**Background**

A company that runs its own packing and sorting machines needs a pneumatic cylinder with its own solenoid valve, to swing levers, flaps and clamps between two end positions. Separate valves and long hoses now cost it fitting time. Its own fitters do the repairs, and it pays for every stop.

**Goals**

- 40 mm bore, 50 mm stroke, double acting.
- Move a guided 30 kg load up and down along the rod at 0.5 MPa.
- Speed settable from 50 to 500 mm/s, separately each way, with a soft stop at both ends.
- One air line and one switched circuit. The rod runs in when the signal is lost, and can be operated by hand without power.
- Worn seals replaced with hand tools.
- 3,000 units a year, at a works cost of about 90 euros.

**Constraints**

- Filtered air, 0.17 to 0.7 MPa; leak test at 1.05 MPa.
- 200 V AC, plus or minus 10%, 2.4 W, switched on for hours. No earth wire is available.
- Indoors, 5 to 50 °C.
- Follows its lever from level to 90 degrees upward.
- Machine seat: four M10 bolts on 80 by 40 mm. Lever eye: up to 17.5 mm thick, for a 12 mm pin.
- Rod end M14 x 1.5. Both ends of the cylinder keep the usual mounting face, four M6 on a 37 mm square. Air fittings are R1/4.
- Retracted, at most 270 mm between the two pivot pins. With the cylinder level, at most 150 mm above the seat and 120 mm wide, without the customer's fittings and cable.
- At most 3 kg.
- The maker is a mid-sized pneumatics factory with general machining, presswork, assembly and test benches. Foundries, moulders, platers, spring makers, electronics firms and seal stockists supply it.

## Design

**Force, and where it goes**

A 40 mm piston has 1,257 mm². At 0.5 MPa it pushes with 628 N, and with a 16 mm rod it pulls with 528 N. The 30 kg load weighs 294 N, so the push that lifts it has 2.1 times what it needs. For strength I use 0.7 MPa: 880 N out and 739 N in.

Fitters must be able to open the cylinder. A barrel rolled over its end covers is cheaper, but is scrap once its seals wear. I use four tie rods. Each has a sleeve nut sunk in each cover, and the nut's outer end carries the M6 mounting thread, so one 37 mm square serves both jobs. At 3 N m a tie rod is stretched with about 2,500 N (3 / (0.2 x 0.006)). The leak test asks 1,320 / 4 = 330 N of it.

The barrel is 6063 tube, 45 outside, bored to 40 and hard anodised. Its hoop stress at 1.05 MPa is 1.05 x 20 / 2.5 = 8.4 MPa, so the wall is set by handling and sealing. The covers are 50 mm square and 31 mm long. Milling 6,000 of them a year from bar would strain the cost aim, so they are die-cast in A380 with cored pockets, and only bores, spigots, seats and threads are cut.

The rod is C45, ground and hard chromed. It runs in a 16 mm long sintered bronze bush, and an acetal wear ring guides the piston. With a pivot at each end, and pin friction left aside, the side load is the cylinder's own weight: about 1.8 kg hangs between the pins, and at most half of it, 9 N, at the clevis pin. With the rod out, that pin is 134 mm ahead of the bush's middle and the wear ring 41 mm behind it, so the ring carries about 30 N.

For a soft stop, a 20 mm sleeve on each side of the piston enters a floating seal over the last 16 mm. The trapped air leaves past a needle screw. A 2 mm rubber bumper takes what remains.

**A pivot that lets the cylinder stand up**

The 880 N passes through a 14 mm pin in a 20 mm wide eye: 3.1 MPa of bearing pressure, low enough for a steel pin in reamed iron with an oil hole. The pin lies 45 mm above the seat and 19 mm behind the cover. The fork's plate is 8 mm thick, so its back is only 11 mm from the pin, while the eye has a radius of 15. A curved slot in the plate leaves the eye 2 mm of clearance and lets the cylinder swing.

Fork, bracket and rod clevis are sand-cast iron. Welded ones would need several cut blanks and a jig each; a casting gives rib, eye and foot in one piece, with machining only at faces, slots and holes. Clevis and rod nut are packed loose, because some levers take the M14 thread directly.

**One air line, one signal**

The valve is 109 mm long. In line behind the cylinder it would break the 270 mm limit, so it lies on top. With its ports upward, the body would stand 35 mm high and the speed screws another 21, which puts the top at 167 mm. I lay it on its side: 24 mm high, ports to the right, top at 135.

A manifold bolted to both covers would have to match the barrel's length. Instead, a milled 6061 adapter stands on the rear cover only. A hollow M10 x 1 bolt clamps it and also carries the rear chamber's air; a 4 mm dowel stops it turning. Front air goes through a bought fitting, a 10 mm tube and a banjo. The tube also lets the front cover come off while valve and mount stay in place.

Each exhaust port holds a brass throttle. Fully open, its gap is 3.9 mm². Choked air leaves at about 198 m/s of chamber volume per unit area, so at best 770 cm³/s can pass; 500 mm/s needs 628.

**Shifting at 0.17 MPa on 2.4 W**

The spool has six rubber seals and moves 4 mm. I estimate its greased drag at 13 N. A 2.4 W coil can't pull that over 4 mm as well as a return spring, so the coil only opens a 0.9 mm nozzle and air does the work. At 0.17 MPa the 20 mm pilot piston gives 53 N. Against it stand 13 N of supply air on the spool's far end and 14 N of spring, which leaves 26 N. Going back, air and spring give at least 23 N. The return sends air to the front chamber, so a lost signal brings the rod in.

The plunger lifts 0.4 mm. The coil's pull, warm and at 180 V, is estimated at 1.7 N against 1.3 N of spring. That margin depends on the gap, so the plunger runs in a stainless tube welded to the fixed core, and the tube's flange sits directly on the pilot body. Neither coil nor housing affects the lift. A side button wedges the plunger up by hand.

Valve body and spool are 6061, because bore and lands need cutting. Pilot body, housing, cover and end cap are glass-filled PBT mouldings, which replace four machined shells and insulate the coil. The coil takes 12 mA. Its two leads are soldered to a small board with a fuse and a varistor, and all of it is potted in the housing. The resin takes the pull on the leads, insulates the joints and carries heat out, so I provide no earth.

Seals, O-rings, bush, screws, pneumatic fittings, coil and magnet ring are bought. The magnet serves position switches, should a user add them.

**Building it and opening it again**

The piston is clamped on the rod between the front sleeve and the rear one, which is threaded as its nut. The barrel goes on the rear cover, then rod, front cover, tie rods and nuts. The adapter comes down with tube and banjo already on it, while the banjo's stem is screwed in; then come the hollow bolt and the valve with its two M4 screws. Fork and pivot are last.

For new seals, a fitter sets the load down, shuts off and vents the air line, and opens the hand vent (not in the model yet), because air trapped on either side of the piston could throw out rod and front cover. The fitter then takes off the clevis and rod nut, frees the tube at its release ring, undoes the four front nuts with a 4 mm key and draws off the front cover. The valve comes off separately.

**Checked against the brief**

- Bore and stroke: met, 40 and 50 mm.
- 30 kg up and down at 0.5 MPa: met on force; lifting is a push, 628 N against 294, and the weight helps on the way down.
- Speed: to be tested at both ends of the range. Missed for 30 kg lowered at 500 mm/s: the moving load adds 3.75 J / 16 mm = 234 N, and with 528 N of air and 294 N of weight the cushion sees 1,056 N on 943 mm², or 1.1 MPa on average. That is above the test pressure, so before release a pressure-reducing valve with free return flow must replace the banjo: at 0.2 MPa the air pulls with 211 N, and the cushion sees 739 N, or 0.8 MPa on average. Whether a bought one meets the short, straight tube, and how high the peak goes, is still to be checked. A clamp that closes on the pull then gets less.
- Soft stop at both ends: provided, but overloaded in the case above until the pull is reduced; settings to be tested.
- One line, one signal, rod in on signal loss, hand operation: met by layout. Without air, nothing holds the load. Before release the adapter must take a pilot-operated check valve with a hand vent, which traps the air under the piston but opens when the valve feeds the front chamber, so a lost signal still brings the rod in. Whether it fits in the 15 mm of height left has to be worked out. The model has neither this valve with its hand vent nor the pressure-reducing valve yet; it still has the banjo.
- Seals with hand tools: met by layout; the cushion needles sit behind toothed rings, which are renewed with their O-rings.
- 0.17 MPa shift: to be tested, since the drag is an estimate. Leak test at 1.05 MPa: to be done on every unit.
- 200 V, 2.4 W, hours on, 5 to 50 °C: coil heat at 220 V in 50 °C air, and pull at 180 V, to be tested.
- No earth wire: provided for by potting in a plastic housing; the insulation is to be tested.
- Level to 90 degrees: met, about 122 degrees above level.
- Seat, lever eye, rod end, mounting faces, fittings: met, with four 11 mm holes on 80 by 40 mm, an 18 mm gap and 12 mm pin for the 17.5 mm eye, M14 x 1.5, four M6 on 37 mm at both ends, and 1/4 ports.
- Pin to pin: met, about 245 of 270 mm with the nut run up its thread. Height 135 of 150 mm and width 105 of 120 mm: met.
- Mass: met by estimate as drawn, about 2.4 of 3 kg. The two valves to be added may weigh 0.6 kg together, which has to be checked when they are chosen. Adapter, barrel and covers in iron and steel would pass 3 kg.
- 3,000 a year at 90 euros: not costed, which must be done before release, and the two valves to be added count against it. Die-cast covers, sand-cast mounts, moulded valve ends and bought fittings serve it.

Weak spots I accept: the round rod can turn until its load holds it, and it takes little side load. The plunger's 0.4 mm lift needs three lengths held within 0.02 mm and a moulded nozzle within 0.06. The wave washer must hold the guide tube down against 55 N (0.7 MPa on a 10 mm seal seat), and 82 N in the leak test, which is also to be tested.

design.py (build123d, millimetres) builds the pieces and their assembly, and ends with product, the parts list, where each made piece names the folder of its shop programs. Its other words: bodies: what moves as one, the first standing still; joins: how the copies of a body hold; joints: a tree, each at 0 in the pose drawn; after: joints that move first; holds_by: the pair that keeps a setting, or hand, or load; stops: copies that meet at the end of a range; springs: their two ends; cables: drawn only; order: each copy with the way it comes from, and how far; show: about six seconds of the product at work; comes_out: pulls right out; beside: lies by the product; in_place: wound, tied or threaded where it sits; yearly: how many are made in a year; spec: the ratings, loads, sizes and flows of such a product; drives: what moves each axis; tools: tool points with their payload; tolerances: datums, sizes and fits that matter, by piece. Part 1 of 3:

FILE: design.py
"""Tie-rod air cylinder, 40 bore and 50 stroke, with its five-port solenoid valve, pivot bracket and rod clevis."""

import math

from build123d import *


# ---- Cylinder: y runs from the front cover's face to the rear, z up from the rod's axis
BORE, STROKE = 40, 50
BARREL_D = 45
COVER, COVER_L, COVER_R, COVER_DRAFT = 50, 31, 2.5, 0.9
BODY_L = 93 + STROKE
BARREL_L = BODY_L - 2 * COVER_L
TIE_PITCH = 37  # four M6 on a square: the mounting face of 40 mm cylinders
TIES = [(i * TIE_PITCH / 2, k * TIE_PITCH / 2) for i in (-1, 1) for k in (-1, 1)]
TIE_D, TIE_THREAD_L, TIE_HOLE = 5.4, 12, 6.6
NUT_D, NUT_L, NUT_SEAT = 9.4, 22, 10
NUT_TAP, NUT_BORE, NUT_KEY = (8.5, 8), (10, 9.5), 4  # outer and inner end; key socket between them
TIE_L = BODY_L - 2 * (NUT_L - 6.5)
PIPE_D, PIPE_PITCH, PIPE_DRILL = 13.16, 1.337, 11.55  # ISO 7-1 size 1/4; the ports are Rp, which seals on R fittings as Rc does
PIPE_GAUGE, PIPE_TAPER, PIPE_USEFUL = 6, 16, 9.7  # an R1/4 end: tip to gauge plane, 1 in 16, length of thread
PORT_X, PORT_Y = -4, 18
REAR_PORT, PORT_WELL = (-2.5, 20), (14, 1.15)  # x and depth behind the rear face; seat of its O-ring
PORT_TAP, PORT_DEPTH, PORT_THROAT = 10, 12.1, 7
FOOT_DOWEL_AT, FOOT_DOWEL_D, FOOT_DOWEL_L, FOOT_DOWEL_IN = (10, 26.5), 4, 10, 5.5  # clocks the adapter on the rear cover
PANEL_W, PANEL_FROM, PANEL_TOP = 41, 5.5, 25.1
BOSS_D, BOSS_L, BOSS_STEP = 32, 15, 9.5
POCKET_SQUARE, POCKET_DRAFT, POCKET_R, NUT_BOSS_D, HUB_D = 44, 2, 0.9, 14, BOSS_D + 0.4
POCKET_DEPTH, NEEDLE_POCKET_DEPTH, PORT_POCKET_DEPTHS = 22.5, 19, (7, 12)  # the last: at the front and at the rear port
PORT_BOSS = [(-1, 14), (5, 14), (5, 18.4), (10, 18.4), (10, 23), (-1, 23)]  # where it reaches into the next pocket
PAD_D, PAD_AT, EJECTOR_MARK, RIB, RIB_SUNK = 5.6, (9.4, 21), (4.4, 0.15), 1.8, 1.5
SPIGOT_D, SPIGOT_L = BORE - 0.1, 5
SPIGOT_END = COVER_L + SPIGOT_L
SPIGOT_GROOVE = (37.6, COVER_L + 1.3, COVER_L + 3.3)  # root, from, to
CUSHION_D, CUSHION_BORE, CUSHION_L = 20, 23, 24
CUSHION_GROOVE = (28, 29.5, 34)
CUSHION_FLOAT, CUSHION_NOTCHES = 0.4, (6, 3, 1)  # the cushion seal's end play; number, width and depth of the notches in its rim
CUSHION_RIB_R = 0.85  # half-round ribs between the notches centre the seal in its groove
REAR_FLOOR, REAR_BORED = 4.5, 12
BUSH_D, BUSH_L, BUSH_FROM = 20, 16, -6
MOUTH_D, MOUTH_FLOOR = 20.5, -13.8
HEEL_D, LAND_D, SEAL_GROOVE = 17.6, 17, (22, -12.4, -8)  # the wall that backs the rod seal, the land behind it and the groove between
MOAT = [(15.4, SPIGOT_END + 1), (15.7, COVER_L - 3.5), (17.4, COVER_L - 3.5), (17.7, SPIGOT_END + 1)]  # cores out the spigot
CORNER_CORE, CORNER_LOBE = (9, 5.5), (13.5, 20.5, 5)  # round the tie rod beside the port, and its lobe toward the port
VENT_W, VENT_DEPTH = 3, 0.8  # lets air past the bumper
NEEDLE_X, NEEDLE_Y = 10, 25.5
REAR_NEEDLE_TURN = 90  # on the left face, clear of the adapter
NEEDLE_MOUTH, NEEDLE_LEDGE, RETAINER_T = 8, 23.6, 0.3
NEEDLE_BORE, NEEDLE_LEAD, NEEDLE_THREAD, NEEDLE_PITCH, NEEDLE_THROAT = 6, 6.6, 5, 0.5, 2
NEEDLE_FLOOR, NEEDLE_TAPPED, NEEDLE_SEAT, THROAT_END, NEEDLE_SHANK = 19, 13.2, 11.5, 3, 15  # from the cylinder's axis
NEEDLE_PILOT = (NEEDLE_BORE - 0.2, NEEDLE_FLOOR - 0.5)  # drilled so, then reamed down to the floor for the O-ring
NEEDLE_TOP, NEEDLE_TRAVEL, NEEDLE_KEY, NEEDLE_KEY_L = 23.2, 0.8, 2.5, 2
RETAINER_Z = NEEDLE_TOP + NEEDLE_TRAVEL
RETAINER_GROOVE = (8.4, RETAINER_Z - 0.1, RETAINER_Z + RETAINER_T)
BLEED_D, BLEED_AT = 1.5, 13.2

# ---- Rod and piston
ROD_D = 15.94  # 16 f7 once it is chromed
ROD_OUT, ROD_SHOULDER, ROD_THREAD_L, ROD_NECK = 49, 23, 19.5, 13
ROD_THREAD, ROD_PITCH = 14, 1.5  # M14 x 1.5 rod end
ROD_FLATS, ROD_FLATS_L, ROD_CLOCK = 14, 7.5, 40
PISTON_D, PISTON_L, PISTON_BORE = 39.5, 19, 12
BUMPER_D, BUMPER_T, BUMPER_SUNK = 29, 2, 1
PISTON_Y = BODY_L - SPIGOT_END - (BUMPER_T - BUMPER_SUNK) - PISTON_L
WEAR_GROOVE, MAGNET_GROOVE, PISTON_GROOVE = (37, 2, 10), (29, 4, 8), (32, 12, 16.5)
WEAR_L, WEAR_GAP = 7.8, 2
ROD_STEP = ROD_OUT + PISTON_Y + BUMPER_SUNK - CUSHION_L
ROD_L, STUD_L, STUD_PITCH, STUD_D = 168, 15, 1.25, PISTON_BORE - 0.04
STUD_GROOVE, STUD_RELIEF = (9.6, 141, 143), (10, ROD_L - STUD_L - 2.5, ROD_L - STUD_L)
SLEEVE_TAP, SLEEVE_DRILL, SLEEVE_KEY = 16, 18.5, 6

# ---- Adapter and piping
ADAPTER_X, ADAPTER_Y, ADAPTER_Z = (-22, 20), (84, 143), (34, 66)
ADAPTER_R = 1
ADAPTER_FOOT = (113, 132)  # y, from and to: the rib on which it stands on the rear cover
BOLT_AT, ADAPTER_DOWEL = ((x, BODY_L - z) for x, z in (REAR_PORT, FOOT_DOWEL_AT))
TUBE_D, TUBE_BORE, TUBE_Z, TUBE_GRIP = 10, 6.5, 43, 18
PIPE_IN = 7  # how far a fitting is screwed in
BOLT_D, BOLT_PITCH, BOLT_L, BOLT_HEAD, BOLT_HEAD_L, BOLT_BORE, BOLT_KEY = 10, 1, 24, 13, 7, 5.5, 6
BOLT_THREAD_L, BOLT_KEY_L, BOLT_SEAT, BOLT_HOLE, BOLT_WELL, BOLT_TAP = 11, 4.5, 15, 10.3, 13.5, 10.5
DOWN_D, GASKET_T, GASKET_SUNK, GASKET_WEB, GASKET_STRAP, GASKET_MARGIN = 7, 1, 0.8, 3.2, 6, 0.25
FITTING_AF, FITTING_L, RING_D = 17, 20, 17.5
BANJO_D, BANJO_Z, BANJO_AF, BANJO_HEAD, BANJO_CLOCK = 20, (31.5, 48.5), 17, 4.5, 5
BANJO_OUT, BANJO_OUT_D, BANJO_RIM, STEM_D = 28.5, 17, 0.6, 13
COLLET_D, COLLET_L, COLLET_OUT = 12.4, 9, 2.5  # the release sleeve of both fittings, and how far it stands out of them

# ---- Valve: x right, y up, z toward the rod's tip, from the middle of the spool's bore
VALVE_AT = (-5, 110.5, 78)
VALVE_W, VALVE_H, VALVE_L = 35, 24, 59
WAY_PITCH, EXHAUST_Z = 10, 18.3  # the work and the exhaust chambers, either side of the supply's
STAGGER, PORT_Z, SUPPLY_Z = 2.3, 19.5, -1  # the front exhaust port lies above the bore and the rear one below, clear of the end screws
PORTS = [(STAGGER, PORT_Z), (0, SUPPLY_Z), (-STAGGER, -PORT_Z)]  # y, z of front exhaust, supply and rear exhaust
SPOOL_BORE, SEAL_LEAD, BORE_MOUTH = 10, 20, 10.8  # every edge that a moving seal meets slopes by SEAL_LEAD
WORK, SUPPLY, EXHAUST = (13, 3, 0.5), (10.6, 6, 0.3), (10.6, 4.8, 0.3)  # chambers: diameter, width, depth of the lead; seals cross only the work chambers
CHAMBERS = [(-EXHAUST_Z, *EXHAUST), (-WAY_PITCH, *WORK), (0, *SUPPLY), (WAY_PITCH, *WORK), (EXHAUST_Z, *EXHAUST)]
SIDE_WAYS, WORK_SLOT = [(EXHAUST_Z, 4.5), (0, 5.5), (-EXHAUST_Z, 4.5)], 7  # z and diameter from each port to its chamber; length of the work ports
WAY_TAP, WAY_DEPTH = 9.4, 11.5  # full thread of a 1/4 port to JIS B 0203, and its core hole
MOUNTS = [(10.2, 9.25), (-10.2, -9.25)]  # x, z
MOUNT_HOLE, MOUNT_WELL, MOUNT_BREAK, MOUNT_SUNK, MOUNT_TAP = 4.3, 7.5, 0.2, 4.1, 11.5  # hole and thread
END_SCREWS, CAP_PEGS = [(-10.3, 8.5), (10.3, -8.5)], [(12, 7.5), (-12, -7.5)]
PILOT_PEGS, HOUSING_PEG = [(12, 7.5), (-14, -7.5)], (0, 9.6, 2)  # pilot body and housing go on one way only; x, y, diameter
END_TAP, END_HOLE, PEG_D, PEG_L = 7, 2.9, 2.5, 2
GALLERY_X, GALLERY_D, GALLERY_LINK, GALLERY_WELL = -13.5, 3.2, 3, (5.5, 0.8)  # pilot air
SPOOL_D, SPOOL_STEM, SPOOL_TRAVEL = SPOOL_BORE - 0.1, 6, 4
SPOOL_ENDS, END_RING = (SPOOL_TRAVEL - VALVE_L / 2, VALVE_L / 2), 22.6
SPOOL_RINGS = [-END_RING, -WAY_PITCH, SPOOL_TRAVEL - WAY_PITCH, WAY_PITCH, WAY_PITCH + SPOOL_TRAVEL, END_RING + SPOOL_TRAVEL]
RING_GROOVE, SPOOL_ROOT, SPOOL_COLLAR, SPOOL_POCKET = 1.6, 6.45, 0.7, (7.7, 1)
SPOOL_SEAL_D, SPOOL_SEAL_T = 10.3, 1.45  # a flat-sided seal as it sits: stretched 11% on its root, squeezed 8% by the bore, and deeper than any chamber
RETURN_D, RETURN_CROSS, RETURN_Z, RETURN_WELL = 3.2, 2, 2, (13, 0.8)  # supply air passes through the spool to its spring end and returns it
WALL, DRAFT, SHELL_R = 1.8, 0.5, 0.6
CAP_L, CAP_SEAT, CAP_NOTCH, CAP_HOLE, CAP_EYE, CAP_DIMPLE = 9.5, 6, 6.4, 5, 5.2, (2.4, 0.6)
CAP_POCKET, CAP_HUB = (8, 6.5), 14.2
PILOT_L, HOUSING_L, LID_L, LID_SEAT, LID_NOTCH, LID_CHAMFER = 18, 20, 2.5, 1, 8.4, 1.4
LID_PEGS, LID_PEG_L = [(14.35, 8.85), (-14.35, -8.85)], 0.9  # in two corners of the housing
PILOT_BORE, PILOT_MOUTH, PILOT_DEPTH, PILOT_HUB = 20, 20.8, 8.3, 15.4
PILOT_NOSE, PILOT_NOSE_D, PILOT_FLANGES, PILOT_ROOT, PILOT_GROOVE_W = 4.1, 7, (1.1, 0.6), 15, 2.1
CROSS_D, CROSS_Z, ORIFICE, FEED_D, FEED_X = 1.6, 10.1, 0.9, 1.5, 2.9
PLUG_D, PLUG_L, PLUG_SEAT = 1.9, 2.7, (2, 2.8)  # shuts the cross passage
ROOM_D, ROOM_FLOOR, ROOM_WELL, NOZZLE_TIP, NOZZLE_D = 8.15, 11.9, (10, 1.6), 13.2, 1.3
BUTTON_Z, BUTTON_BORE, BUTTON_NECK, BUTTON_STEP, BUTTON_MOUTH = 14.3, 4, 2.5, 6.3, (4.6, 13.1, 14)  # manual override; its mouth lets the O-ring pass the dowel's hole
BUTTON_TIP, BUTTON_SHOULDER, BUTTON_END = 3.45, 11.3, 19  # from the valve's axis
BUTTON_TRAVEL, BUTTON_POINT, WEDGE = 1, 0.3, 35  # until the plunger lies on the core, with half as much again in hand
BUTTON_GROOVE, BUTTON_WAIST, BUTTON_CAP = (2.4, 11.9, 13.2), (1.7, 14.1, 17.2), 4.3
BUTTON_REAMED, REAM_STOCK = 9, 0.2  # the bore is reamed as far in as the head runs
DOWEL_D, DOWEL_L, DOWEL_HOLE = 1.5, 6, 1.55
DOWEL_AT = (-BUTTON_WAIST[1] - DOWEL_D / 2, 1.8)
GUIDE_D, GUIDE_BORE, GUIDE_SPIGOT, GUIDE_L, GUIDE_FLANGE = 8, 7, 2.1, 16, (15, 0.8)  # the plunger's tube
WASHER_SEAT = (16.4, GUIDE_FLANGE[1] + 0.7)  # under the housing, where a wave washer holds the tube's flange on the pilot body
PLUNGER_D, PLUNGER_L, PLUNGER_NOSE, PLUNGER_LIFT = GUIDE_BORE - 0.08, 14.2, 4, 0.4
PLUNGER_FLATS, PLUNGER_COLLAR = 6, 2.1  # two flats above the collar pass the pilot air to the vent
FLAPPER_D, FLAPPER_T, FLAPPER_STEM, FLAPPER_PROUD = 2.6, 1.5, 1.5, 0.1  # moulded through the plunger: flush at the core, proud at the nozzle by what that sinks in
COIL_W, COIL_H, COIL_L, COIL_BORE, COIL_NOSE = 18, 19.6, 16.4, GUIDE_D + 0.2, (10, 1.3)
COIL_SEAT, COIL_SEAT_W, RESIN_TOP = 3, 19.2, 19  # in the housing, from its foot
COIL_Z = PILOT_L + COIL_SEAT
CORE_Z = NOZZLE_TIP + PLUNGER_L + PLUNGER_LIFT
CORE_L, CORE_NOSE = COIL_Z + COIL_L - CORE_Z, (5.4, 4)
CORE_VENT, CORE_SEAT, CORE_BORE = 1, (1.3, 0.1), (2, 2)  # the vent, its raised seat, and the bore behind it
BOARD_L, BOARD_W, BOARD_T, BOARD_AT = 16, 14, 1, (10.1, 2.2, 28)
COIL_PINS, LEAD_PADS, PIN_HOLE = [(-6.3, -3.6), (-6.3, 3.6)], [(5.7, -2.4), (5.7, 2.4)], 1  # on the board
FUSE_AT, FUSE_SIZE, VARISTOR_AT, VARISTOR_SIZE = (0.3, -4.6), (7.2, 3.4, 2.7), (-2.4, 0.6), (6, 6, 2.5)  # the room that each takes
LEAD_JOINTS, SOLDER = (2, 6.8, 1.3), 0.1  # the leads' joints stand so high on either side of the board; solder under the parts
GROMMET_AT, GROMMET_D, GROMMET_NECK, GROMMET_OUT, LEAD_D, LEAD_PITCH = (2.2, 33.5), 7, 6, 2.5, 1.8, 2.2
THROTTLE_AF, THROTTLE_FROM, THROTTLE_HEX, THROTTLE_CLOCK = 14, 10, (21, 31.5), -16
THROTTLE_VENT, THROTTLE_VENT_AT, THROTTLE_THREAD, THROTTLE_PITCH = 5, 23.8, 10, 1
THROTTLE_INLET, THROTTLE_BORE, THROTTLE_SEAT = (7, 17.3), 3, 18.8
THROTTLE_CONE, THROTTLE_TRAVEL = 7, 2  # half angle, and travel either way: about 1 mm2 a turn, from shut to 3.9 mm2
STOP_PIN_D, STOP_PIN_L = 2, 11  # goes in through the vent, across the needle, and meets the chamber's end at full flow
STOP_PIN_HOLE = STOP_PIN_D - 0.02  # reamed under size: a press fit on the m6 pin
THROTTLE_CHAMBER = (11.6, 20.7, THROTTLE_VENT_AT + THROTTLE_TRAVEL + STOP_PIN_D / 2)
SCREW_END, SCREW_FROM, SCREW_NOSE, SCREW_SLOT = 38.5, 25.5, 5.5, (1.5, 1.5)
LOCK_AF, LOCK_L = 13, 4

# ---- Mounts
PIVOT_Y, PIVOT_H, PIVOT_D, PIVOT_PIN_L, PIVOT_SPLITS = BODY_L + 19, 45, 14, 58, 50
PIN_PLAY, SPLIT_HOLE = 0.06, 3.2
FORK_T, FORK_SEAT, FORK_W, FORK_GAP, FORK_R, FORK_SPOT = 8, 7, 45, 20.3, 4, 12
EAR_R, EAR_ROOT, EAR_BLEND, WEB_W, WEB_R, WEB_ROOT = 12, 13, 2, 27, 14.5, 20
SLOT_CUTTER, SLOT_FLOOR, SAND_DRAFT = 80, 2, 1.5  # the floor stays 2 clear of the bracket's cast eye
FOOT_W, FOOT_Y, FOOT_T, FOOT_R = 105, (-5, 65), 8.5, 9
FOOT_HOLES = [(x, y) for x in (-40, 40) for y in (10, 50)]
FOOT_HOLE, FOOT_SPOT, FOOT_SEAT = 11, 23, 7
EYE_R, EYE_W, EYE_FLAT, BRACKET_RIB, OIL_D, OIL_SINK = 15, 20, 14.1, 17, 2.5, 6
RIB_FOOT, RIB_CREST, RIB_ROOT, RIB_FLARE, SOLE_STOCK = (2.5, 64.5), 2.5, 4, 18, 2.5
CLEVIS_W, CLEVIS_H, CLEVIS_GAP, CLEVIS_BOSS, CLEVIS_SHOULDER, CLEVIS_SLOT, CLEVIS_L = 36, 25, 18, 24, 19, 29, 45
CLEVIS_RELIEF, CLEVIS_EDGE = (12, 0.8), 1.2
CLEVIS_PIN_D, CLEVIS_PIN_L, CLEVIS_SPLITS = 12, 48, 41
CLEVIS_AT, CLEVIS_TURN, CLEVIS_PIN_TURN = (63, -81), 13, 15
ROD_NUT_AF, ROD_NUT_L, ROD_NUT_AT, ROD_NUT_TURN = 22, 8, (90.5, -182), -15
FACE = COVER / 2 - COVER_L * math.tan(math.radians(COVER_DRAFT))
TILT = math.degrees(math.asin(PIVOT_H / math.hypot(PIVOT_Y, FACE)) - math.atan2(FACE, PIVOT_Y))

UP, DOWN = (Align.CENTER, Align.CENTER, Align.MIN), (Align.CENTER, Align.CENTER, Align.MAX)


def lean(height, angle):
    return height * math.tan(math.radians(angle))


def groove(outer_d, root_d, start, end):
    """The four corners (r, z) of a groove, in the order of rising z."""
    return [(outer_d / 2, start), (root_d / 2, start), (root_d / 2, end), (outer_d / 2, end)]


def half_section(points):
    with BuildSketch(Plane.XZ) as sketch:
        with BuildLine():
            Polyline(*points, close=True)
        make_face()
    return sketch.sketch


def solid_section(points):
    return half_section([(0, points[0][1]), *points, (0, points[-1][1])])


def hexagon(across_flats, z=0):
    with BuildSketch(Plane.XY.offset(z)) as sketch:
        RegularPolygon(across_flats / 2, 6, major_radius=False)
    return sketch.sketch


def hex_outline(across_flats, start, end):
    """The turned outline of a hexagon: a 30 degree chamfer takes off the corners at both ends."""
    flat, corner = across_flats / 2 - 0.2, across_flats / math.sqrt(3) + 0.1
    cut = lean(corner - flat, 30)
    return [(flat, start), (corner, start + cut), (corner, end - cut), (flat, end)]


def hole(d, depth):
    """Cuts a hole down from the current locations."""
    Cylinder(d / 2, depth, align=DOWN, mode=Mode.SUBTRACT)


def countersink(d, mouth, angle=45):
    """angle: of its side, from the hole's axis."""
    Cone(d / 2 - 0.2, mouth / 2, lean((mouth - d) / 2 + 0.2, 90 - angle), align=DOWN, mode=Mode.SUBTRACT)


def post(d, height, draft=DRAFT, mode=Mode.ADD):
    """A drafted boss, or with SUBTRACT a cored hole, up from the current locations."""
    Cone(d / 2, d / 2 - lean(height, draft), height, align=UP, mode=mode)


def pit(d, depth, draft=DRAFT):
    """A cored hole down from the current locations."""
    Cone(d / 2 - lean(depth, draft), d / 2, depth, align=DOWN, mode=Mode.SUBTRACT)


def facing(origin, way):
    return Plane(origin, z_dir=way)


# ---- Covers: z = 0 is the outer face, z rises into the barrel, y is up
SPIGOT = [(SPIGOT_D / 2, COVER_L), *groove(SPIGOT_D, *SPIGOT_GROOVE), (SPIGOT_D / 2, SPIGOT_END - 0.5), (SPIGOT_D / 2 - 0.5, SPIGOT_END)]
CUSHION_MOUTH = [*groove(CUSHION_BORE, *CUSHION_GROOVE), (CUSHION_BORE / 2, SPIGOT_END - 0.3), (CUSHION_BORE / 2 + 0.3, SPIGOT_END)]
BUSH_SEAT = [(LAND_D / 2, SEAL_GROOVE[2]), (LAND_D / 2, BUSH_FROM), (BUSH_D / 2, BUSH_FROM), (BUSH_D / 2, BUSH_FROM + BUSH_L - 0.5), (BUSH_D / 2 + 0.5, BUSH_FROM + BUSH_L), (CUSHION_BORE / 2, BUSH_FROM + BUSH_L)]
FRONT_MOUTH = [(MOUTH_D / 2, -BOSS_L), (MOUTH_D / 2, MOUTH_FLOOR), (HEEL_D / 2, MOUTH_FLOOR)]
FRONT_BORE = [*FRONT_MOUTH, *groove(HEEL_D, *SEAL_GROOVE)[:3], *BUSH_SEAT, *CUSHION_MOUTH]
REAR_CORE = [(10.2, REAR_FLOOR), (10.4, REAR_BORED)]
REAR_BORE = [*REAR_CORE, (CUSHION_BORE / 2, REAR_BORED), *CUSHION_MOUTH]
BOSS = [(BOSS_D / 2 - 0.8, -BOSS_L), (BOSS_D / 2 - 0.5, -BOSS_STEP), (BOSS_D / 2 - 0.3, -BOSS_STEP), (BOSS_D / 2, 0)]
PADS = [(i * across, k * up) for across, up in (PAD_AT, PAD_AT[::-1]) for i in (-1, 1) for k in (-1, 1)]


def pocket_outline(z, ribs):
    """The cored field of a cover's outer face at depth z: between hub, rim, nut bosses and ejector pads, with round corners."""
    with BuildSketch() as field:
        Rectangle(POCKET_SQUARE - 2 * POCKET_R, POCKET_SQUARE - 2 * POCKET_R)
        with Locations(*TIES):
            Circle(NUT_BOSS_D / 2 + POCKET_R, mode=Mode.SUBTRACT)
        with Locations(*PADS):
            Circle(PAD_D / 2 + POCKET_R, mode=Mode.SUBTRACT)
        if ribs:
            Circle(HUB_D / 2 + POCKET_R, mode=Mode.SUBTRACT)
            for turn in (0, 45, 90, 135):
                Rectangle(2 * COVER, RIB + 2 * POCKET_R, rotation=turn, mode=Mode.SUBTRACT)
        offset(amount=POCKET_R - lean(z, POCKET_DRAFT), kind=Kind.ARC)
    return field.sketch.moved(Pos(0, 0, z))


def cover_hand(front):
    """x and z of a cover's port, and how far its needle is turned from the top face."""
    return (-PORT_X, PORT_Y, 0) if front else (*REAR_PORT, REAR_NEEDLE_TURN)


def cover_casting(front, stock=0):
    """What a cover keeps of its cast skin: block, port panel, ribbed pockets and, on the front one, the boss. stock lies on the panel."""
    (port_x, _, needle_turn), shallow = cover_hand(front), PORT_POCKET_DEPTHS[0 if front else 1]
    with BuildPart() as cover:
        with BuildSketch(Plane.XY.offset(COVER_L)):
            RectangleRounded(COVER, COVER, COVER_R)
        extrude(amount=-COVER_L, taper=COVER_DRAFT)
        fillet(cover.edges().group_by(Axis.Z)[0], 0.5)
        with BuildSketch(Plane.XZ.offset(-PANEL_TOP - stock)) as panel:
            with Locations((0, (PANEL_FROM + COVER_L) / 2)):
                Rectangle(PANEL_W, COVER_L - PANEL_FROM)
            fillet(panel.vertices().group_by(Axis.Y)[0], 2)
        extrude(amount=1.5 + stock)
        extrude(pocket_outline(0, False), RIB_SUNK, dir=(0, 0, 1), taper=POCKET_DRAFT, mode=Mode.SUBTRACT)
        post(HUB_D, RIB_SUNK, -POCKET_DRAFT)
        fields = pocket_outline(RIB_SUNK, True).faces()
        by_port, by_needle = (fields.sort_by_distance(p)[0] for p in ((2 * port_x, FACE, 0), Vector(-NEEDLE_X, FACE, 0).rotate(Axis.Z, needle_turn)))
        for field in fields:
            depth = shallow if field is by_port else NEEDLE_POCKET_DEPTH if field is by_needle else POCKET_DEPTH
            extrude(field, depth - RIB_SUNK, dir=(0, 0, 1), taper=POCKET_DRAFT, mode=Mode.SUBTRACT)
        with BuildSketch(Plane.XY.offset(POCKET_DEPTH)):
            Polygon(*PORT_BOSS, align=None)
            if front:
                mirror(about=Plane.YZ, mode=Mode.REPLACE)
        extrude(amount=POCKET_DEPTH - shallow, dir=(0, 0, -1), taper=POCKET_DRAFT)
        if front:
            revolve(solid_section(BOSS), Axis.Z)
            with Locations(*PADS):
                post(*EJECTOR_MARK, 15, Mode.SUBTRACT)
    return cover.part


def inner_cores(port_x):
    """What is cored from the barrel's side: the moat in the spigot, the vents across its face and the corner beside the port."""
    with BuildPart() as vents:
        with Locations(facing((math.copysign(TIE_PITCH / 2, port_x), TIE_PITCH / 2, COVER_L + 1), (0, 0, -1))):
            post(CORNER_CORE[0], CORNER_CORE[1] + 1, POCKET_DRAFT)
        with Locations(facing((math.copysign(CORNER_LOBE[0], port_x), CORNER_LOBE[1], COVER_L + 1), (0, 0, -1))):
            post(CORNER_LOBE[2], CORNER_CORE[1] + 1, POCKET_DRAFT)
        revolve(half_section(MOAT), Axis.Z)
        with Locations((0, 0, SPIGOT_END - VENT_DEPTH)):
            Box(BUMPER_D + 4, VENT_W, VENT_DEPTH + 1, align=UP)
    return vents.part


def cover(front):
    port_x, port_z, needle_turn = cover_hand(front)
    with BuildPart() as part:
        add(cover_casting(front))
        revolve(solid_section(SPIGOT), Axis.Z)
        revolve(solid_section(FRONT_BORE if front else REAR_BORE), Axis.Z, mode=Mode.SUBTRACT)
        add(inner_cores(port_x), mode=Mode.SUBTRACT)
        with Locations(Plane.XY.reverse()), Locations(*TIES):
            hole(NUT_SEAT, NUT_L)
            hole(TIE_HOLE, COVER_L)
        with Locations(facing((port_x, PANEL_TOP, port_z), (0, 1, 0))):
            if front:
                hole(PIPE_D, PORT_TAP)
                hole(PIPE_DRILL, PORT_DEPTH)
            else:
                hole(*PORT_WELL)
                hole(BOLT_D, BOLT_TAP)
                hole(BOLT_D - BOLT_PITCH, PORT_DEPTH)
            hole(PORT_THROAT, PANEL_TOP - 6)
        if not front:
            with Locations(facing((FOOT_DOWEL_AT[0], PANEL_TOP, FOOT_DOWEL_AT[1]), (0, 1, 0))):
                hole(FOOT_DOWEL_D, FOOT_DOWEL_IN)
                hole(FOOT_DOWEL_D - 0.2, FOOT_DOWEL_IN + 0.5)
        with Locations(Rot(0, 0, needle_turn)):
            with Locations(facing((-NEEDLE_X, RETAINER_GROOVE[2], NEEDLE_Y), (0, 1, 0))):
                hole(RETAINER_GROOVE[0], RETAINER_GROOVE[2] - RETAINER_GROOVE[1])
            with Locations(facing((-NEEDLE_X, NEEDLE_LEDGE, NEEDLE_Y), (0, 1, 0))):
                countersink(NEEDLE_BORE, NEEDLE_LEAD, 30)
            with Locations(facing((-NEEDLE_X, PANEL_TOP, NEEDLE_Y), (0, 1, 0))):
                hole(NEEDLE_MOUTH, PANEL_TOP - NEEDLE_LEDGE)
                hole(NEEDLE_BORE, PANEL_TOP - NEEDLE_FLOOR)
                hole(NEEDLE_PILOT[0], PANEL_TOP - NEEDLE_PILOT[1])
                hole(NEEDLE_THREAD, PANEL_TOP - NEEDLE_TAPPED)
                hole(NEEDLE_THREAD - NEEDLE_PITCH, PANEL_TOP - NEEDLE_SEAT)
                hole(NEEDLE_THROAT, PANEL_TOP - THROAT_END)
            with Locations((-NEEDLE_X, BLEED_AT, SPIGOT_END)):
                hole(BLEED_D, SPIGOT_END - NEEDLE_Y)
    return part.part


def make_front_cover():
    return cover(True)


def make_rear_cover():
    return cover(False)


BARREL_BORE = [(BORE / 2 + 0.4, 0), (BORE / 2, 1), (BORE / 2, BARREL_L - 1), (BORE / 2 + 0.4, BARREL_L)]


def make_barrel():
    with BuildPart() as barrel:
        revolve(half_section([*BARREL_BORE, (BARREL_D / 2, BARREL_L), (BARREL_D / 2, 0)]), Axis.Z)
    return barrel.part


def make_tie_rod():
    end = [(2.5, 0), (3, 0.5), (3, TIE_THREAD_L), (TIE_D / 2, TIE_THREAD_L)]
    with BuildPart() as rod:
        revolve(solid_section([*end, *[(r, TIE_L - z) for r, z in reversed(end)]]), Axis.Z)
    return rod.part


NUT_OUTSIDE = [(NUT_D / 2 - 0.3, 0), (NUT_D / 2, 0.3), (NUT_D / 2, NUT_L - 0.3), (NUT_D / 2 - 0.3, NUT_L)]


def make_sleeve_nut():
    with BuildPart() as nut:
        revolve(solid_section(NUT_OUTSIDE), Axis.Z)
        for end, tapped, bored in zip((Plane.XY.reverse(), Plane.XY.offset(NUT_L)), NUT_TAP, NUT_BORE):
            with Locations(end):
                hole(6, tapped)
                hole(5, bored)
                countersink(6, 6.4)
        extrude(hexagon(NUT_KEY), NUT_L, mode=Mode.SUBTRACT)
    return nut.part


NEEDLE_GROOVE = (4.3, NEEDLE_TOP - 2.2, NEEDLE_TOP - 0.9)
NEEDLE_HEAD = NEEDLE_FLOOR + 1
NEEDLE_TIP = [(0.5, NEEDLE_SEAT + NEEDLE_TRAVEL - 2), (1.5, NEEDLE_SEAT + NEEDLE_TRAVEL + 2), (1.5, NEEDLE_SHANK), (2.1, NEEDLE_SHANK), (NEEDLE_THREAD / 2, NEEDLE_SHANK + 0.4)]
NEEDLE_RELIEF = (4.2, NEEDLE_HEAD - 0.9, NEEDLE_HEAD)
NEEDLE_D = NEEDLE_BORE - 0.1


def make_cushion_needle():
    with BuildPart() as needle:
        revolve(solid_section([*NEEDLE_TIP, *groove(NEEDLE_THREAD, *NEEDLE_RELIEF)[:3], (NEEDLE_D / 2, NEEDLE_HEAD), *groove(NEEDLE_D, *NEEDLE_GROOVE), (NEEDLE_D / 2, NEEDLE_TOP)]), Axis.Z)
        with Locations((0, 0, NEEDLE_TOP)):
            hole(NEEDLE_KEY, NEEDLE_KEY_L + 0.5)
        extrude(hexagon(NEEDLE_KEY, NEEDLE_TOP), -NEEDLE_KEY_L, mode=Mode.SUBTRACT)
    return needle.part


# ---- Rod and piston: z rises toward the rear
ROD_FRONT = [(5.8, 0), (ROD_THREAD / 2, 1.2), (ROD_THREAD / 2, ROD_THREAD_L - 0.5), (ROD_NECK / 2, ROD_THREAD_L), (ROD_NECK / 2, ROD_SHOULDER), (ROD_D / 2 - 0.4, ROD_SHOULDER), (ROD_D / 2, ROD_SHOULDER + 1)]
ROD_STUD = [(STUD_D / 2, ROD_STEP), *groove(STUD_D, *STUD_GROOVE), *groove(STUD_D, *STUD_RELIEF)[:3], (PISTON_BORE / 2, STUD_RELIEF[2]), (PISTON_BORE / 2, ROD_L - 1), (PISTON_BORE / 2 - 1, ROD_L)]


def make_piston_rod():
    with BuildPart() as rod:
        revolve(solid_section([*ROD_FRONT, (ROD_D / 2, ROD_STEP), *ROD_STUD]), Axis.Z)
        with Locations((0, 0, ROD_SHOULDER)), GridLocations(0, ROD_FLATS + 4, 1, 2):
            Box(ROD_D, 4, ROD_FLATS_L, align=UP, mode=Mode.SUBTRACT)
    return rod.part


PISTON_OUTSIDE = [(PISTON_D / 2 - 0.4, 0), (PISTON_D / 2, 0.4), *groove(PISTON_D, *WEAR_GROOVE)[:2], *groove(WEAR_GROOVE[0], *MAGNET_GROOVE), *groove(PISTON_D, *WEAR_GROOVE)[2:],
                  *groove(PISTON_D, *PISTON_GROOVE), (PISTON_D / 2, PISTON_L - 0.4), (PISTON_D / 2 - 0.4, PISTON_L)]
PISTON_RECESS = [(BUMPER_D / 2 + 0.5, 0), (BUMPER_D / 2 + 0.5, BUMPER_SUNK), (PISTON_BORE / 2 + 0.5, BUMPER_SUNK), (PISTON_BORE / 2, BUMPER_SUNK + 1)]


def make_piston():
    with BuildPart() as piston:
        revolve(half_section([*PISTON_OUTSIDE, *[(r, PISTON_L - z) for r, z in PISTON_RECESS], *reversed(PISTON_RECESS)]), Axis.Z)
    return piston.part


SLEEVE_OUTSIDE = [(CUSHION_D / 2 - 0.3, 0), (CUSHION_D / 2, 0.3), (CUSHION_D / 2, CUSHION_L - 3), (CUSHION_D / 2 - 1, CUSHION_L)]


def make_cushion_sleeve():
    with BuildPart() as sleeve:
        revolve(solid_section(SLEEVE_OUTSIDE), Axis.Z)
        Hole(PISTON_BORE / 2)
        with Locations(Plane.XY.reverse(), Plane.XY.offset(CUSHION_L)):
            countersink(PISTON_BORE, PISTON_BORE + 1)
    return sleeve.part


def make_cushion_nut():
    with BuildPart() as nut:
        revolve(solid_section(SLEEVE_OUTSIDE), Axis.Z)
        with Locations(Plane.XY.reverse()):
            hole(PISTON_BORE, SLEEVE_TAP)
            hole(PISTON_BORE - STUD_PITCH, SLEEVE_DRILL)
            countersink(PISTON_BORE, PISTON_BORE + 1)
        extrude(hexagon(SLEEVE_KEY, SLEEVE_DRILL), CUSHION_L - SLEEVE_DRILL, mode=Mode.SUBTRACT)
    return nut.part


def make_wear_ring():
    inner, outer, slope = WEAR_GROOVE[0] / 2, BORE / 2 - 0.03, lean(WEAR_L, DRAFT)
    with BuildPart() as ring:
        revolve(half_section([(inner + slope, 0), (outer, 0), (outer - slope, WEAR_L), (inner, WEAR_L)]), Axis.Z)
        with BuildSketch(Plane.XY.offset(WEAR_L)):
            with Locations((outer, 0)):
                Rectangle(8, WEAR_GAP)
        extrude(amount=-WEAR_L, taper=1, mode=Mode.SUBTRACT)
    return ring.part


BUMPER_HOLE = CUSHION_D - 0.4


def make_bumper():
    with BuildPart() as bumper:
        Cylinder(BUMPER_D / 2, BUMPER_T, align=UP)
        Hole(BUMPER_HOLE / 2)
    return bumper.part


# ---- Adapter: in the cylinder's coordinates
VALVE_X, VALVE_Y = VALVE_AT[:2]
DOWN_AT = (VALVE_X, VALVE_Y - WAY_PITCH)
ADAPTER_TAPS = [(VALVE_X + x, VALVE_Y - z) for x, z in MOUNTS]


def gasket_outline(z, margin=0):
    """Two rings, round the bolt's well and round the front passage, and the strap between them."""
    with BuildSketch(Plane.XY.offset(z)) as sketch:
        with Locations(BOLT_AT):
            Circle(BOLT_WELL / 2 + GASKET_WEB + margin)
        with Locations(DOWN_AT):
            Circle(DOWN_D / 2 + GASKET_WEB + margin)
        with Locations((VALVE_X, (DOWN_AT[1] + BOLT_AT[1]) / 2)):
            Rectangle(GASKET_STRAP + 2 * margin, BOLT_AT[1] - DOWN_AT[1])
    return sketch.sketch


def make_adapter():
    (left, right), (front, rear), (low, top) = ADAPTER_X, ADAPTER_Y, ADAPTER_Z
    with BuildPart() as adapter:
        with BuildSketch(Plane.XY.offset(low)):
            with Locations(((left + right) / 2, (front + rear) / 2)):
                RectangleRounded(right - left, rear - front, ADAPTER_R)
        extrude(amount=top - low)
        with Locations(((left + right) / 2, sum(ADAPTER_FOOT) / 2, PANEL_TOP)):
            Box(right - left, ADAPTER_FOOT[1] - ADAPTER_FOOT[0], low - PANEL_TOP, align=UP)
        extrude(gasket_outline(top, GASKET_MARGIN), -GASKET_SUNK, mode=Mode.SUBTRACT)
        with Locations((*BOLT_AT, top)):
            hole(BOLT_WELL, top - PANEL_TOP - BOLT_SEAT)
            hole(BOLT_HOLE, top - PANEL_TOP)
        with Locations(facing((*ADAPTER_DOWEL, PANEL_TOP), (0, 0, -1))):
            hole(FOOT_DOWEL_D + 0.05, FOOT_DOWEL_L - FOOT_DOWEL_IN + 1)
            countersink(FOOT_DOWEL_D, FOOT_DOWEL_D + 0.8)
        with Locations((*DOWN_AT, top)):
            hole(DOWN_D, top - TUBE_Z + 1)
        with Locations(*[(x, y, top) for x, y in ADAPTER_TAPS]):
            hole(4, MOUNT_TAP)
            hole(3.3, MOUNT_TAP + 1.5)
        with Locations(facing((PORT_X, front, TUBE_Z), (0, -1, 0))):
            hole(PIPE_D, PORT_TAP)
            hole(PIPE_DRILL, PORT_DEPTH)
            hole(DOWN_D, DOWN_AT[1] - front + 1)
    return adapter.part


def make_valve_gasket():
    with BuildPart() as gasket:
        extrude(gasket_outline(0), GASKET_T)
        with Locations(BOLT_AT):
            Hole(BOLT_WELL / 2)
        with Locations(DOWN_AT):
            Hole(DOWN_D / 2)
    return gasket.part


BOLT_OUTSIDE = [(BOLT_D / 2 - 0.7, -BOLT_L), (BOLT_D / 2, 0.7 - BOLT_L), (BOLT_D / 2, 0), (BOLT_HEAD / 2, 0), (BOLT_HEAD / 2, BOLT_HEAD_L - 0.5), (BOLT_HEAD / 2 - 0.5, BOLT_HEAD_L)]


def make_hollow_bolt():
    with BuildPart() as bolt:
        revolve(solid_section(BOLT_OUTSIDE), Axis.Z)
        Hole(BOLT_BORE / 2)
        with Locations((0, 0, BOLT_HEAD_L)):
            hole(BOLT_KEY, BOLT_KEY_L + 1)
        extrude(hexagon(BOLT_KEY, BOLT_HEAD_L), -BOLT_KEY_L, mode=Mode.SUBTRACT)
    return bolt.part


# ---- Valve
def chamber(z, d, width, lead):
    """One chamber of the spool's bore, with a lead for the seals on either side."""
    near, far, slope = z - width / 2, z + width / 2, lean(lead, 90 - SEAL_LEAD)
    wall = groove(SPOOL_BORE + 2 * lead, d, near, far)
    return [(SPOOL_BORE / 2, near - slope), *(wall if d > SPOOL_BORE + 2 * lead + 0.1 else wall[1:3]), (SPOOL_BORE / 2, far + slope)]


def make_valve_body():
    with BuildPart() as body:
        Box(VALVE_W, VALVE_H, VALVE_L)
        revolve(solid_section([(SPOOL_BORE / 2, -VALVE_L / 2), *[p for c in CHAMBERS for p in chamber(*c)], (SPOOL_BORE / 2, VALVE_L / 2)]), Axis.Z, mode=Mode.SUBTRACT)
        with Locations(*[facing((VALVE_W / 2, y, z), (1, 0, 0)) for y, z in PORTS]):
            hole(PIPE_D, WAY_TAP)
            hole(PIPE_DRILL, WAY_DEPTH)
        for z, d in SIDE_WAYS:
            with Locations(facing((VALVE_W / 2, 0, z), (1, 0, 0))):
                hole(d, VALVE_W / 2)
        with BuildSketch(Plane.XZ):
            with GridLocations(0, 2 * WAY_PITCH, 1, 2):
                SlotOverall(WORK_SLOT, WORK[1])
        extrude(amount=VALVE_H / 2, mode=Mode.SUBTRACT)
        with Locations(*[facing((x, VALVE_H / 2, z), (0, 1, 0)) for x, z in MOUNTS]):
            hole(MOUNT_WELL, MOUNT_SUNK)
            hole(MOUNT_HOLE, VALVE_H)
            countersink(MOUNT_WELL, MOUNT_WELL + 2 * MOUNT_BREAK)
        with Locations(facing((0, 0, 0), (1, 0, 0))):
            hole(GALLERY_LINK, -GALLERY_X + 0.5)
        with Locations((GALLERY_X, 0, VALVE_L / 2)):
            hole(*GALLERY_WELL)
            hole(GALLERY_D, VALVE_L / 2 + 0.5)
        pilot_end, spring_end = Pos(0, 0, VALVE_L / 2), Pos(0, 0, -VALVE_L / 2) * Rot(0, 180, 0)
        with Locations(spring_end):
            hole(*RETURN_WELL)
        with Locations(pilot_end, spring_end * Pos(0, 0, -RETURN_WELL[1])):
            countersink(SPOOL_BORE, BORE_MOUTH, 30)
        for end, places in ((pilot_end, PILOT_PEGS), (spring_end, CAP_PEGS)):
            with Locations(end):
                with Locations(*END_SCREWS):
                    hole(2.5, END_TAP)
                    hole(2.05, END_TAP + 1)
                with Locations(*places):
                    hole(PEG_D, PEG_L + 0.5)
    return body.part


COLLAR_AT = RING_GROOVE / 2 + SPOOL_COLLAR
SPOOL_LANDS = [(SPOOL_ENDS[0], SPOOL_RINGS[0] + COLLAR_AT), *[(a - COLLAR_AT, b + COLLAR_AT) for a, b in (SPOOL_RINGS[1:3], SPOOL_RINGS[3:5])], (SPOOL_RINGS[5] - COLLAR_AT, SPOOL_ENDS[1])]
SPOOL_GROOVES = [(SPOOL_ROOT, z - RING_GROOVE / 2, z + RING_GROOVE / 2) for z in SPOOL_RINGS] + [(SPOOL_STEM, a[1], b[0]) for a, b in zip(SPOOL_LANDS, SPOOL_LANDS[1:])]


def make_spool():
    (rear, front), r = SPOOL_ENDS, SPOOL_D / 2
    with BuildPart() as spool:
        revolve(solid_section([(r - 0.3, rear), (r, rear + 0.3), *[p for g in sorted(SPOOL_GROOVES, key=lambda g: g[1]) for p in groove(SPOOL_D, *g)], (r, front - 0.3), (r - 0.3, front)]), Axis.Z)
        with Locations(facing((0, 0, rear), (0, 0, -1))):
            hole(*SPOOL_POCKET)
            hole(RETURN_D, RETURN_Z + RETURN_CROSS - rear)
        with Locations(facing((0, r, RETURN_Z), (0, 1, 0))):
            hole(RETURN_CROSS, SPOOL_D)
    return spool.part


PILOT_PISTON_D = PILOT_BORE - 0.4
PILOT_GROOVE = (PILOT_ROOT, PILOT_NOSE + PILOT_FLANGES[0], PILOT_NOSE + PILOT_FLANGES[0] + PILOT_GROOVE_W)
PILOT_BACK = PILOT_GROOVE[2] + PILOT_FLANGES[1]
PILOT_PISTON = [(PILOT_NOSE_D / 2 - 0.3, 0), (PILOT_NOSE_D / 2, 0.3), (PILOT_NOSE_D / 2, PILOT_NOSE), (PILOT_PISTON_D / 2, PILOT_NOSE), *groove(PILOT_PISTON_D, *PILOT_GROOVE),
                (PILOT_PISTON_D / 2, PILOT_BACK), (2, PILOT_BACK), (2, PILOT_DEPTH)]


def make_pilot_piston():
    with BuildPart() as piston:
        revolve(solid_section(PILOT_PISTON), Axis.Z)
    return piston.part


def shell_outline(z=0, inset=0):
    with BuildSketch(Plane.XY.offset(z)) as sketch:
        RectangleRounded(VALVE_W - 2 * inset, VALVE_H - 2 * inset, SHELL_R)
    return sketch.sketch


def core_outline(z, hub_d, bosses, boss_d, bars=()):
    """The hollow of a moulded shell at z: inside its wall, less hub, ribs and the bosses that are tied to the wall."""
    with BuildSketch(Plane.XY.offset(z)) as sketch:
        Rectangle(VALVE_W - 2 * WALL, VALVE_H - 2 * WALL)
        if hub_d:
            Circle(hub_d / 2, mode=Mode.SUBTRACT)
        for x, y in bosses:
            with Locations((x, y)):
                Circle(boss_d / 2, mode=Mode.SUBTRACT)
            with Locations((x, y + math.copysign(3, y))):
                Rectangle(boss_d, 6, mode=Mode.SUBTRACT)
        for x, y, w, h in bars:
            with Locations((x, y)):
                Rectangle(w, h, mode=Mode.SUBTRACT)
    return sketch.sketch


def screw_notches(z, width):
    """The U-shaped recesses for two screw heads, open to the nearest edge."""
    with BuildSketch(Plane.XY.offset(z)) as sketch:
        for x, y in END_SCREWS:
            with Locations((x, y + math.copysign(5, y))):
                SlotCenterToCenter(10, width, rotation=90)
    return sketch.sketch


def pegs(places, length=PEG_L):
    with Locations(*[facing((x, y, 0), (0, 0, -1)) for x, y in places]):
        post(PEG_D - 0.1, length, 2)


def make_end_cap():
    with BuildPart() as cap:
        extrude(shell_outline(), CAP_L, taper=DRAFT)
        fillet(cap.edges().group_by(Axis.Z)[-1], 0.4)
        extrude(core_outline(0, CAP_HUB, END_SCREWS + CAP_PEGS, CAP_NOTCH + 2.4, [(i * 15, k * 8, 4, 8.8) for i in (-1, 1) for k in (-1, 1)]), CAP_L - 2, dir=(0, 0, 1), taper=DRAFT, mode=Mode.SUBTRACT)
        pegs(CAP_PEGS)
        post(*CAP_POCKET, mode=Mode.SUBTRACT)
        extrude(screw_notches(CAP_L, CAP_NOTCH), CAP_SEAT - CAP_L, taper=1, mode=Mode.SUBTRACT)
        with Locations(*END_SCREWS):
            post(END_HOLE, CAP_SEAT, mode=Mode.SUBTRACT)
        with Locations((0, 0, CAP_L)):
            pit(CAP_EYE, 1.5)
            with Locations(*CAP_PEGS):
                pit(CAP_HOLE, CAP_L - 2)
            with GridLocations(0, VALVE_H - 0.6, 1, 2):
                pit(*CAP_DIMPLE, 30)
    return cap.part


def pilot_side_holes():
    """What the slide forms: the cross passage with the plug's seat, and the override's bore and neck, with stock for the reamers."""
    (mouth, lead_from, lead_to), neck, bore, outside = BUTTON_MOUTH, BUTTON_NECK - 2 * REAM_STOCK, BUTTON_BORE - REAM_STOCK, VALVE_W / 2 + 5
    with BuildPart() as pins:
        with Locations(facing((-outside, 0, CROSS_Z), (1, 0, 0))):
            Cylinder(CROSS_D / 2, outside + ORIFICE / 2 + 0.2, align=UP)
            Cylinder(PLUG_SEAT[0] / 2, 5 + PLUG_SEAT[1], align=UP)
        with Locations(facing((0, 0, BUTTON_Z), (-1, 0, 0))):
            add(revolved([(0, ROOM_D / 2 - 0.5), (neck / 2, ROOM_D / 2 - 0.5), (neck / 2, BUTTON_STEP), (bore / 2, BUTTON_STEP), (bore / 2, lead_from), (mouth / 2, lead_to), (mouth / 2, outside), (0, outside)]))
    return pins.part

def pilot_moulding():
    with BuildPart() as body:
        extrude(shell_outline(), PILOT_L, taper=DRAFT)
        ribs = [(-12, 0, 12, 7.2), (0, 9.5, 5, 6), (0, -9.5, 5, 6)]
        for floor, bars in ((PILOT_DEPTH + WALL, ribs), (2, [*ribs, (0, 0, PILOT_BORE + 2 * WALL, VALVE_H)])):
            extrude(core_outline(PILOT_L, PILOT_HUB, END_SCREWS, END_HOLE + 2.6, bars), floor - PILOT_L, taper=DRAFT, mode=Mode.SUBTRACT)
        pegs(PILOT_PEGS)
        post(PILOT_BORE + 0.1, PILOT_DEPTH, mode=Mode.SUBTRACT)
        with Locations(Plane.XY.reverse()):
            countersink(PILOT_BORE, PILOT_MOUTH, SEAL_LEAD)
        with Locations((0, -VALVE_H / 2, 0)):
            Box(1.5, VALVE_H - PILOT_BORE + 2, 0.6, align=UP, mode=Mode.SUBTRACT)
        with Locations((GALLERY_X, 0)):
            post(2, CROSS_Z + 0.3, mode=Mode.SUBTRACT)
        with Locations((0, 0, PILOT_L)):
            pit(ROOM_D, PILOT_L - ROOM_FLOOR)
            pit(*ROOM_WELL)
            countersink(ROOM_WELL[0], ROOM_WELL[0] + 0.5, 30)
            with Locations(*END_SCREWS):
                pit(END_HOLE + 0.2, PILOT_L)
            with Locations(HOUSING_PEG[:2]):
                pit(HOUSING_PEG[2] + 0.2, 2 * PEG_L)
        with Locations((0, 0, ROOM_FLOOR)):
            Cone(NOZZLE_D, NOZZLE_D / 2, NOZZLE_TIP - ROOM_FLOOR, align=UP)
            with Locations((FEED_X, 0)):
                pit(FEED_D, ROOM_FLOOR - PILOT_DEPTH)
        with Locations((0, 0, NOZZLE_TIP)):
            hole(ORIFICE, NOZZLE_TIP - CROSS_Z)
        add(pilot_side_holes(), mode=Mode.SUBTRACT)
    return body.part


def make_pilot_body():
    with BuildPart() as body:
        add(pilot_moulding())
        with Locations(facing((-VALVE_W / 2, 0, BUTTON_Z), (-1, 0, 0))):
            hole(BUTTON_BORE, VALVE_W / 2 - BUTTON_REAMED)
            hole(BUTTON_NECK, (VALVE_W - ROOM_D) / 2 + 0.5)
        with Locations((*DOWEL_AT, PILOT_L)):
            hole(DOWEL_HOLE, DOWEL_L + 0.1)
    return body.part


PLUG = [(PLUG_D / 2 - 0.3, 0), (PLUG_D / 2, 0.3), (PLUG_D / 2, PLUG_L)]


def make_passage_plug():
    with BuildPart() as plug:
        revolve(solid_section(PLUG), Axis.Z)
    return plug.part


# The housing is a cup: z = 0 is its open face, under the cover, and y is down
HOUSING_SCREWS, GROMMET_SUNK = [(x, -y) for x, y in END_SCREWS], PILOT_L + HOUSING_L - GROMMET_AT[1]
HOUSING = Pos(0, 0, PILOT_L + HOUSING_L) * Rot(180, 0, 0)


def grommet_hole():
    with BuildPart() as pin:
        with Locations(facing((VALVE_W / 2 - WALL - 1, -GROMMET_AT[0], GROMMET_SUNK), (1, 0, 0))):
            Cylinder(GROMMET_NECK / 2, 8, align=UP)
    return pin.part


def housing_hollow():
    with BuildPart() as hollow:
        extrude(core_outline(0, 0, HOUSING_SCREWS, END_HOLE + 2.2), HOUSING_L - WALL, dir=(0, 0, 1), taper=DRAFT)
        with Locations((0, 0, HOUSING_L)):
            Box(COIL_SEAT_W, VALVE_H, COIL_SEAT, align=DOWN, mode=Mode.SUBTRACT)
    return hollow.part


def make_solenoid_housing():
    with BuildPart() as housing:
        extrude(shell_outline(), HOUSING_L, taper=DRAFT)
        add(housing_hollow(), mode=Mode.SUBTRACT)
        with Locations((0, 0, HOUSING_L - COIL_SEAT)):
            post(COIL_NOSE[0] + 0.1, COIL_SEAT, mode=Mode.SUBTRACT)
        with Locations((0, 0, HOUSING_L)):
            pit(*WASHER_SEAT, 2)
            with Locations((HOUSING_PEG[0], -HOUSING_PEG[1])):
                post(HOUSING_PEG[2], PEG_L, 2)
        with Locations(*HOUSING_SCREWS):
            post(END_HOLE + 0.3, HOUSING_L, mode=Mode.SUBTRACT)
        add(grommet_hole(), mode=Mode.SUBTRACT)
    return housing.part


def make_solenoid_cover():
    with BuildPart() as lid:
        with BuildSketch():
            Rectangle(VALVE_W - 0.8, VALVE_H - 0.8)
        extrude(amount=LID_L, taper=2)
        chamfer(lid.edges().group_by(Axis.Z)[-1], LID_CHAMFER)
        extrude(screw_notches(LID_L, LID_NOTCH), LID_SEAT - LID_L, taper=2, mode=Mode.SUBTRACT)
        with Locations(*END_SCREWS):
            Hole(END_HOLE / 2)
        pegs(LID_PEGS, LID_PEG_L)
        with Locations((0, 1 - VALVE_H / 2, 0)):
            Box(2, VALVE_H, 0.6, align=UP, mode=Mode.SUBTRACT)  # vents the pilot air
    return lid.part


# The plunger's shoulder slopes like the button's point, and lies on it when both have run their travel
PLUNGER_SHOULDER = [(r, BUTTON_Z + BUTTON_POINT / 2 + lean(r - BUTTON_TIP + BUTTON_TRAVEL, WEDGE) - PLUNGER_LIFT - NOZZLE_TIP) for r in (PLUNGER_NOSE / 2, PLUNGER_D / 2)]
PLUNGER = [(PLUNGER_NOSE / 2, 0), *PLUNGER_SHOULDER, (PLUNGER_D / 2, PLUNGER_L - 0.3), (PLUNGER_D / 2 - 0.3, PLUNGER_L)]
FLAPPER = [(FLAPPER_D / 2, -FLAPPER_PROUD), *groove(FLAPPER_D, FLAPPER_STEM, FLAPPER_T, PLUNGER_L - FLAPPER_T), (FLAPPER_D / 2, PLUNGER_L)]


def make_plunger():
    with BuildPart() as plunger:
        revolve(solid_section(PLUNGER), Axis.Z)
        revolve(solid_section(FLAPPER), Axis.Z, mode=Mode.SUBTRACT)
        with Locations((0, 0, PLUNGER_COLLAR)), GridLocations(0, PLUNGER_FLATS + 2, 1, 2):
            Box(PLUNGER_D, 2, PLUNGER_L, align=UP, mode=Mode.SUBTRACT)
    return plunger.part


def make_flapper():
    with BuildPart() as flapper:
        revolve(solid_section(FLAPPER), Axis.Z)
    return flapper.part


GUIDE = [(GUIDE_D / 2, -GUIDE_SPIGOT), *groove(GUIDE_D, GUIDE_FLANGE[0], 0, GUIDE_FLANGE[1]), (GUIDE_D / 2, GUIDE_L)]


def make_guide_tube():
    with BuildPart() as tube:
        revolve(solid_section(GUIDE), Axis.Z)
        Hole(GUIDE_BORE / 2)
    return tube.part


CORE_D, CORE_NECK = GUIDE_BORE - 0.03, PILOT_L + GUIDE_L - CORE_Z
CORE = [(CORE_SEAT[0] / 2, -CORE_SEAT[1]), (CORE_SEAT[0] / 2 + 2 * CORE_SEAT[1], 0), (CORE_NOSE[0] / 2, 0), (CORE_NOSE[0] / 2, CORE_NOSE[1]), (CORE_D / 2 - 0.3, CORE_NOSE[1]), (CORE_D / 2, CORE_NOSE[1] + 0.3),
        (CORE_D / 2, CORE_NECK), (GUIDE_D / 2, CORE_NECK), (GUIDE_D / 2, CORE_L - 0.4), (GUIDE_D / 2 - 0.4, CORE_L)]


def make_fixed_core():
    with BuildPart() as core:
        revolve(solid_section(CORE), Axis.Z)
        Hole(CORE_VENT / 2)
        with Locations((0, 0, CORE_L)):
            hole(CORE_BORE[0], CORE_L - CORE_BORE[1])
    return core.part


BUTTON_D, BUTTON_STEM = BUTTON_BORE - 0.1, BUTTON_NECK - 0.06
BUTTON = [(BUTTON_POINT / 2, BUTTON_TIP), (BUTTON_STEM / 2, BUTTON_TIP + lean((BUTTON_STEM - BUTTON_POINT) / 2, 90 - WEDGE)), (BUTTON_STEM / 2, BUTTON_SHOULDER), (BUTTON_D / 2, BUTTON_SHOULDER),
          *groove(BUTTON_D, *BUTTON_GROOVE), *groove(BUTTON_D, *BUTTON_WAIST)[:3], (BUTTON_CAP / 2, BUTTON_WAIST[2]), (BUTTON_CAP / 2, BUTTON_END)]


def make_override_button():
    with BuildPart() as button:
        revolve(solid_section(BUTTON), Axis.Z)
    return button.part


def make_suppressor_board():
    with BuildPart() as board:
        Box(BOARD_L, BOARD_W, BOARD_T, align=UP)
        with Locations(*COIL_PINS, *LEAD_PADS):
            Hole(PIN_HOLE / 2)
    return board.part


# ---- Throttles: z runs outward from the valve's axis
def pipe_taper(z):
    """The crest (r, z) of the throttle's R1/4 thread."""
    return PIPE_D / 2 + (z - THROTTLE_FROM - PIPE_GAUGE) / PIPE_TAPER / 2, z


THROTTLE_OUTSIDE = [(pipe_taper(THROTTLE_FROM)[0] - 0.9, THROTTLE_FROM), pipe_taper(THROTTLE_FROM + 0.9), pipe_taper(THROTTLE_HEX[0]), *hex_outline(THROTTLE_AF, *THROTTLE_HEX)]


def make_throttle_body():
    end = THROTTLE_HEX[1]
    with BuildPart() as body:
        revolve(solid_section(THROTTLE_OUTSIDE), Axis.Z)
        extrude(hexagon(THROTTLE_AF), end, mode=Mode.INTERSECT)
        with Locations((0, 0, end)):
            hole(THROTTLE_THREAD, end - THROTTLE_CHAMBER[2])
            hole(THROTTLE_THREAD - THROTTLE_PITCH, end - THROTTLE_SEAT)
            hole(THROTTLE_BORE, end)
        with Locations((0, 0, THROTTLE_CHAMBER[2])):
            hole(THROTTLE_CHAMBER[0], THROTTLE_CHAMBER[2] - THROTTLE_CHAMBER[1])
        with Locations((0, 0, THROTTLE_INLET[1])):
            hole(THROTTLE_INLET[0], end)
        with Locations(facing((0, THROTTLE_AF, THROTTLE_VENT_AT), (0, 1, 0))):
            hole(THROTTLE_VENT, 2 * THROTTLE_AF)
    return body.part


SHUTS_AT = THROTTLE_SEAT + THROTTLE_TRAVEL
THROTTLE_POINT = [(THROTTLE_BORE / 2 + lean(z, THROTTLE_CONE), SHUTS_AT + z) for z in (-2 * THROTTLE_TRAVEL - 0.5, 0.8)]
THROTTLE_SCREW = [*THROTTLE_POINT, (SCREW_NOSE / 2, THROTTLE_POINT[1][1]), (SCREW_NOSE / 2, SCREW_FROM), (THROTTLE_THREAD / 2 - 0.7, SCREW_FROM),
                  (THROTTLE_THREAD / 2, SCREW_FROM + 0.5), (THROTTLE_THREAD / 2, SCREW_END - 0.7), (THROTTLE_THREAD / 2 - 0.7, SCREW_END)]
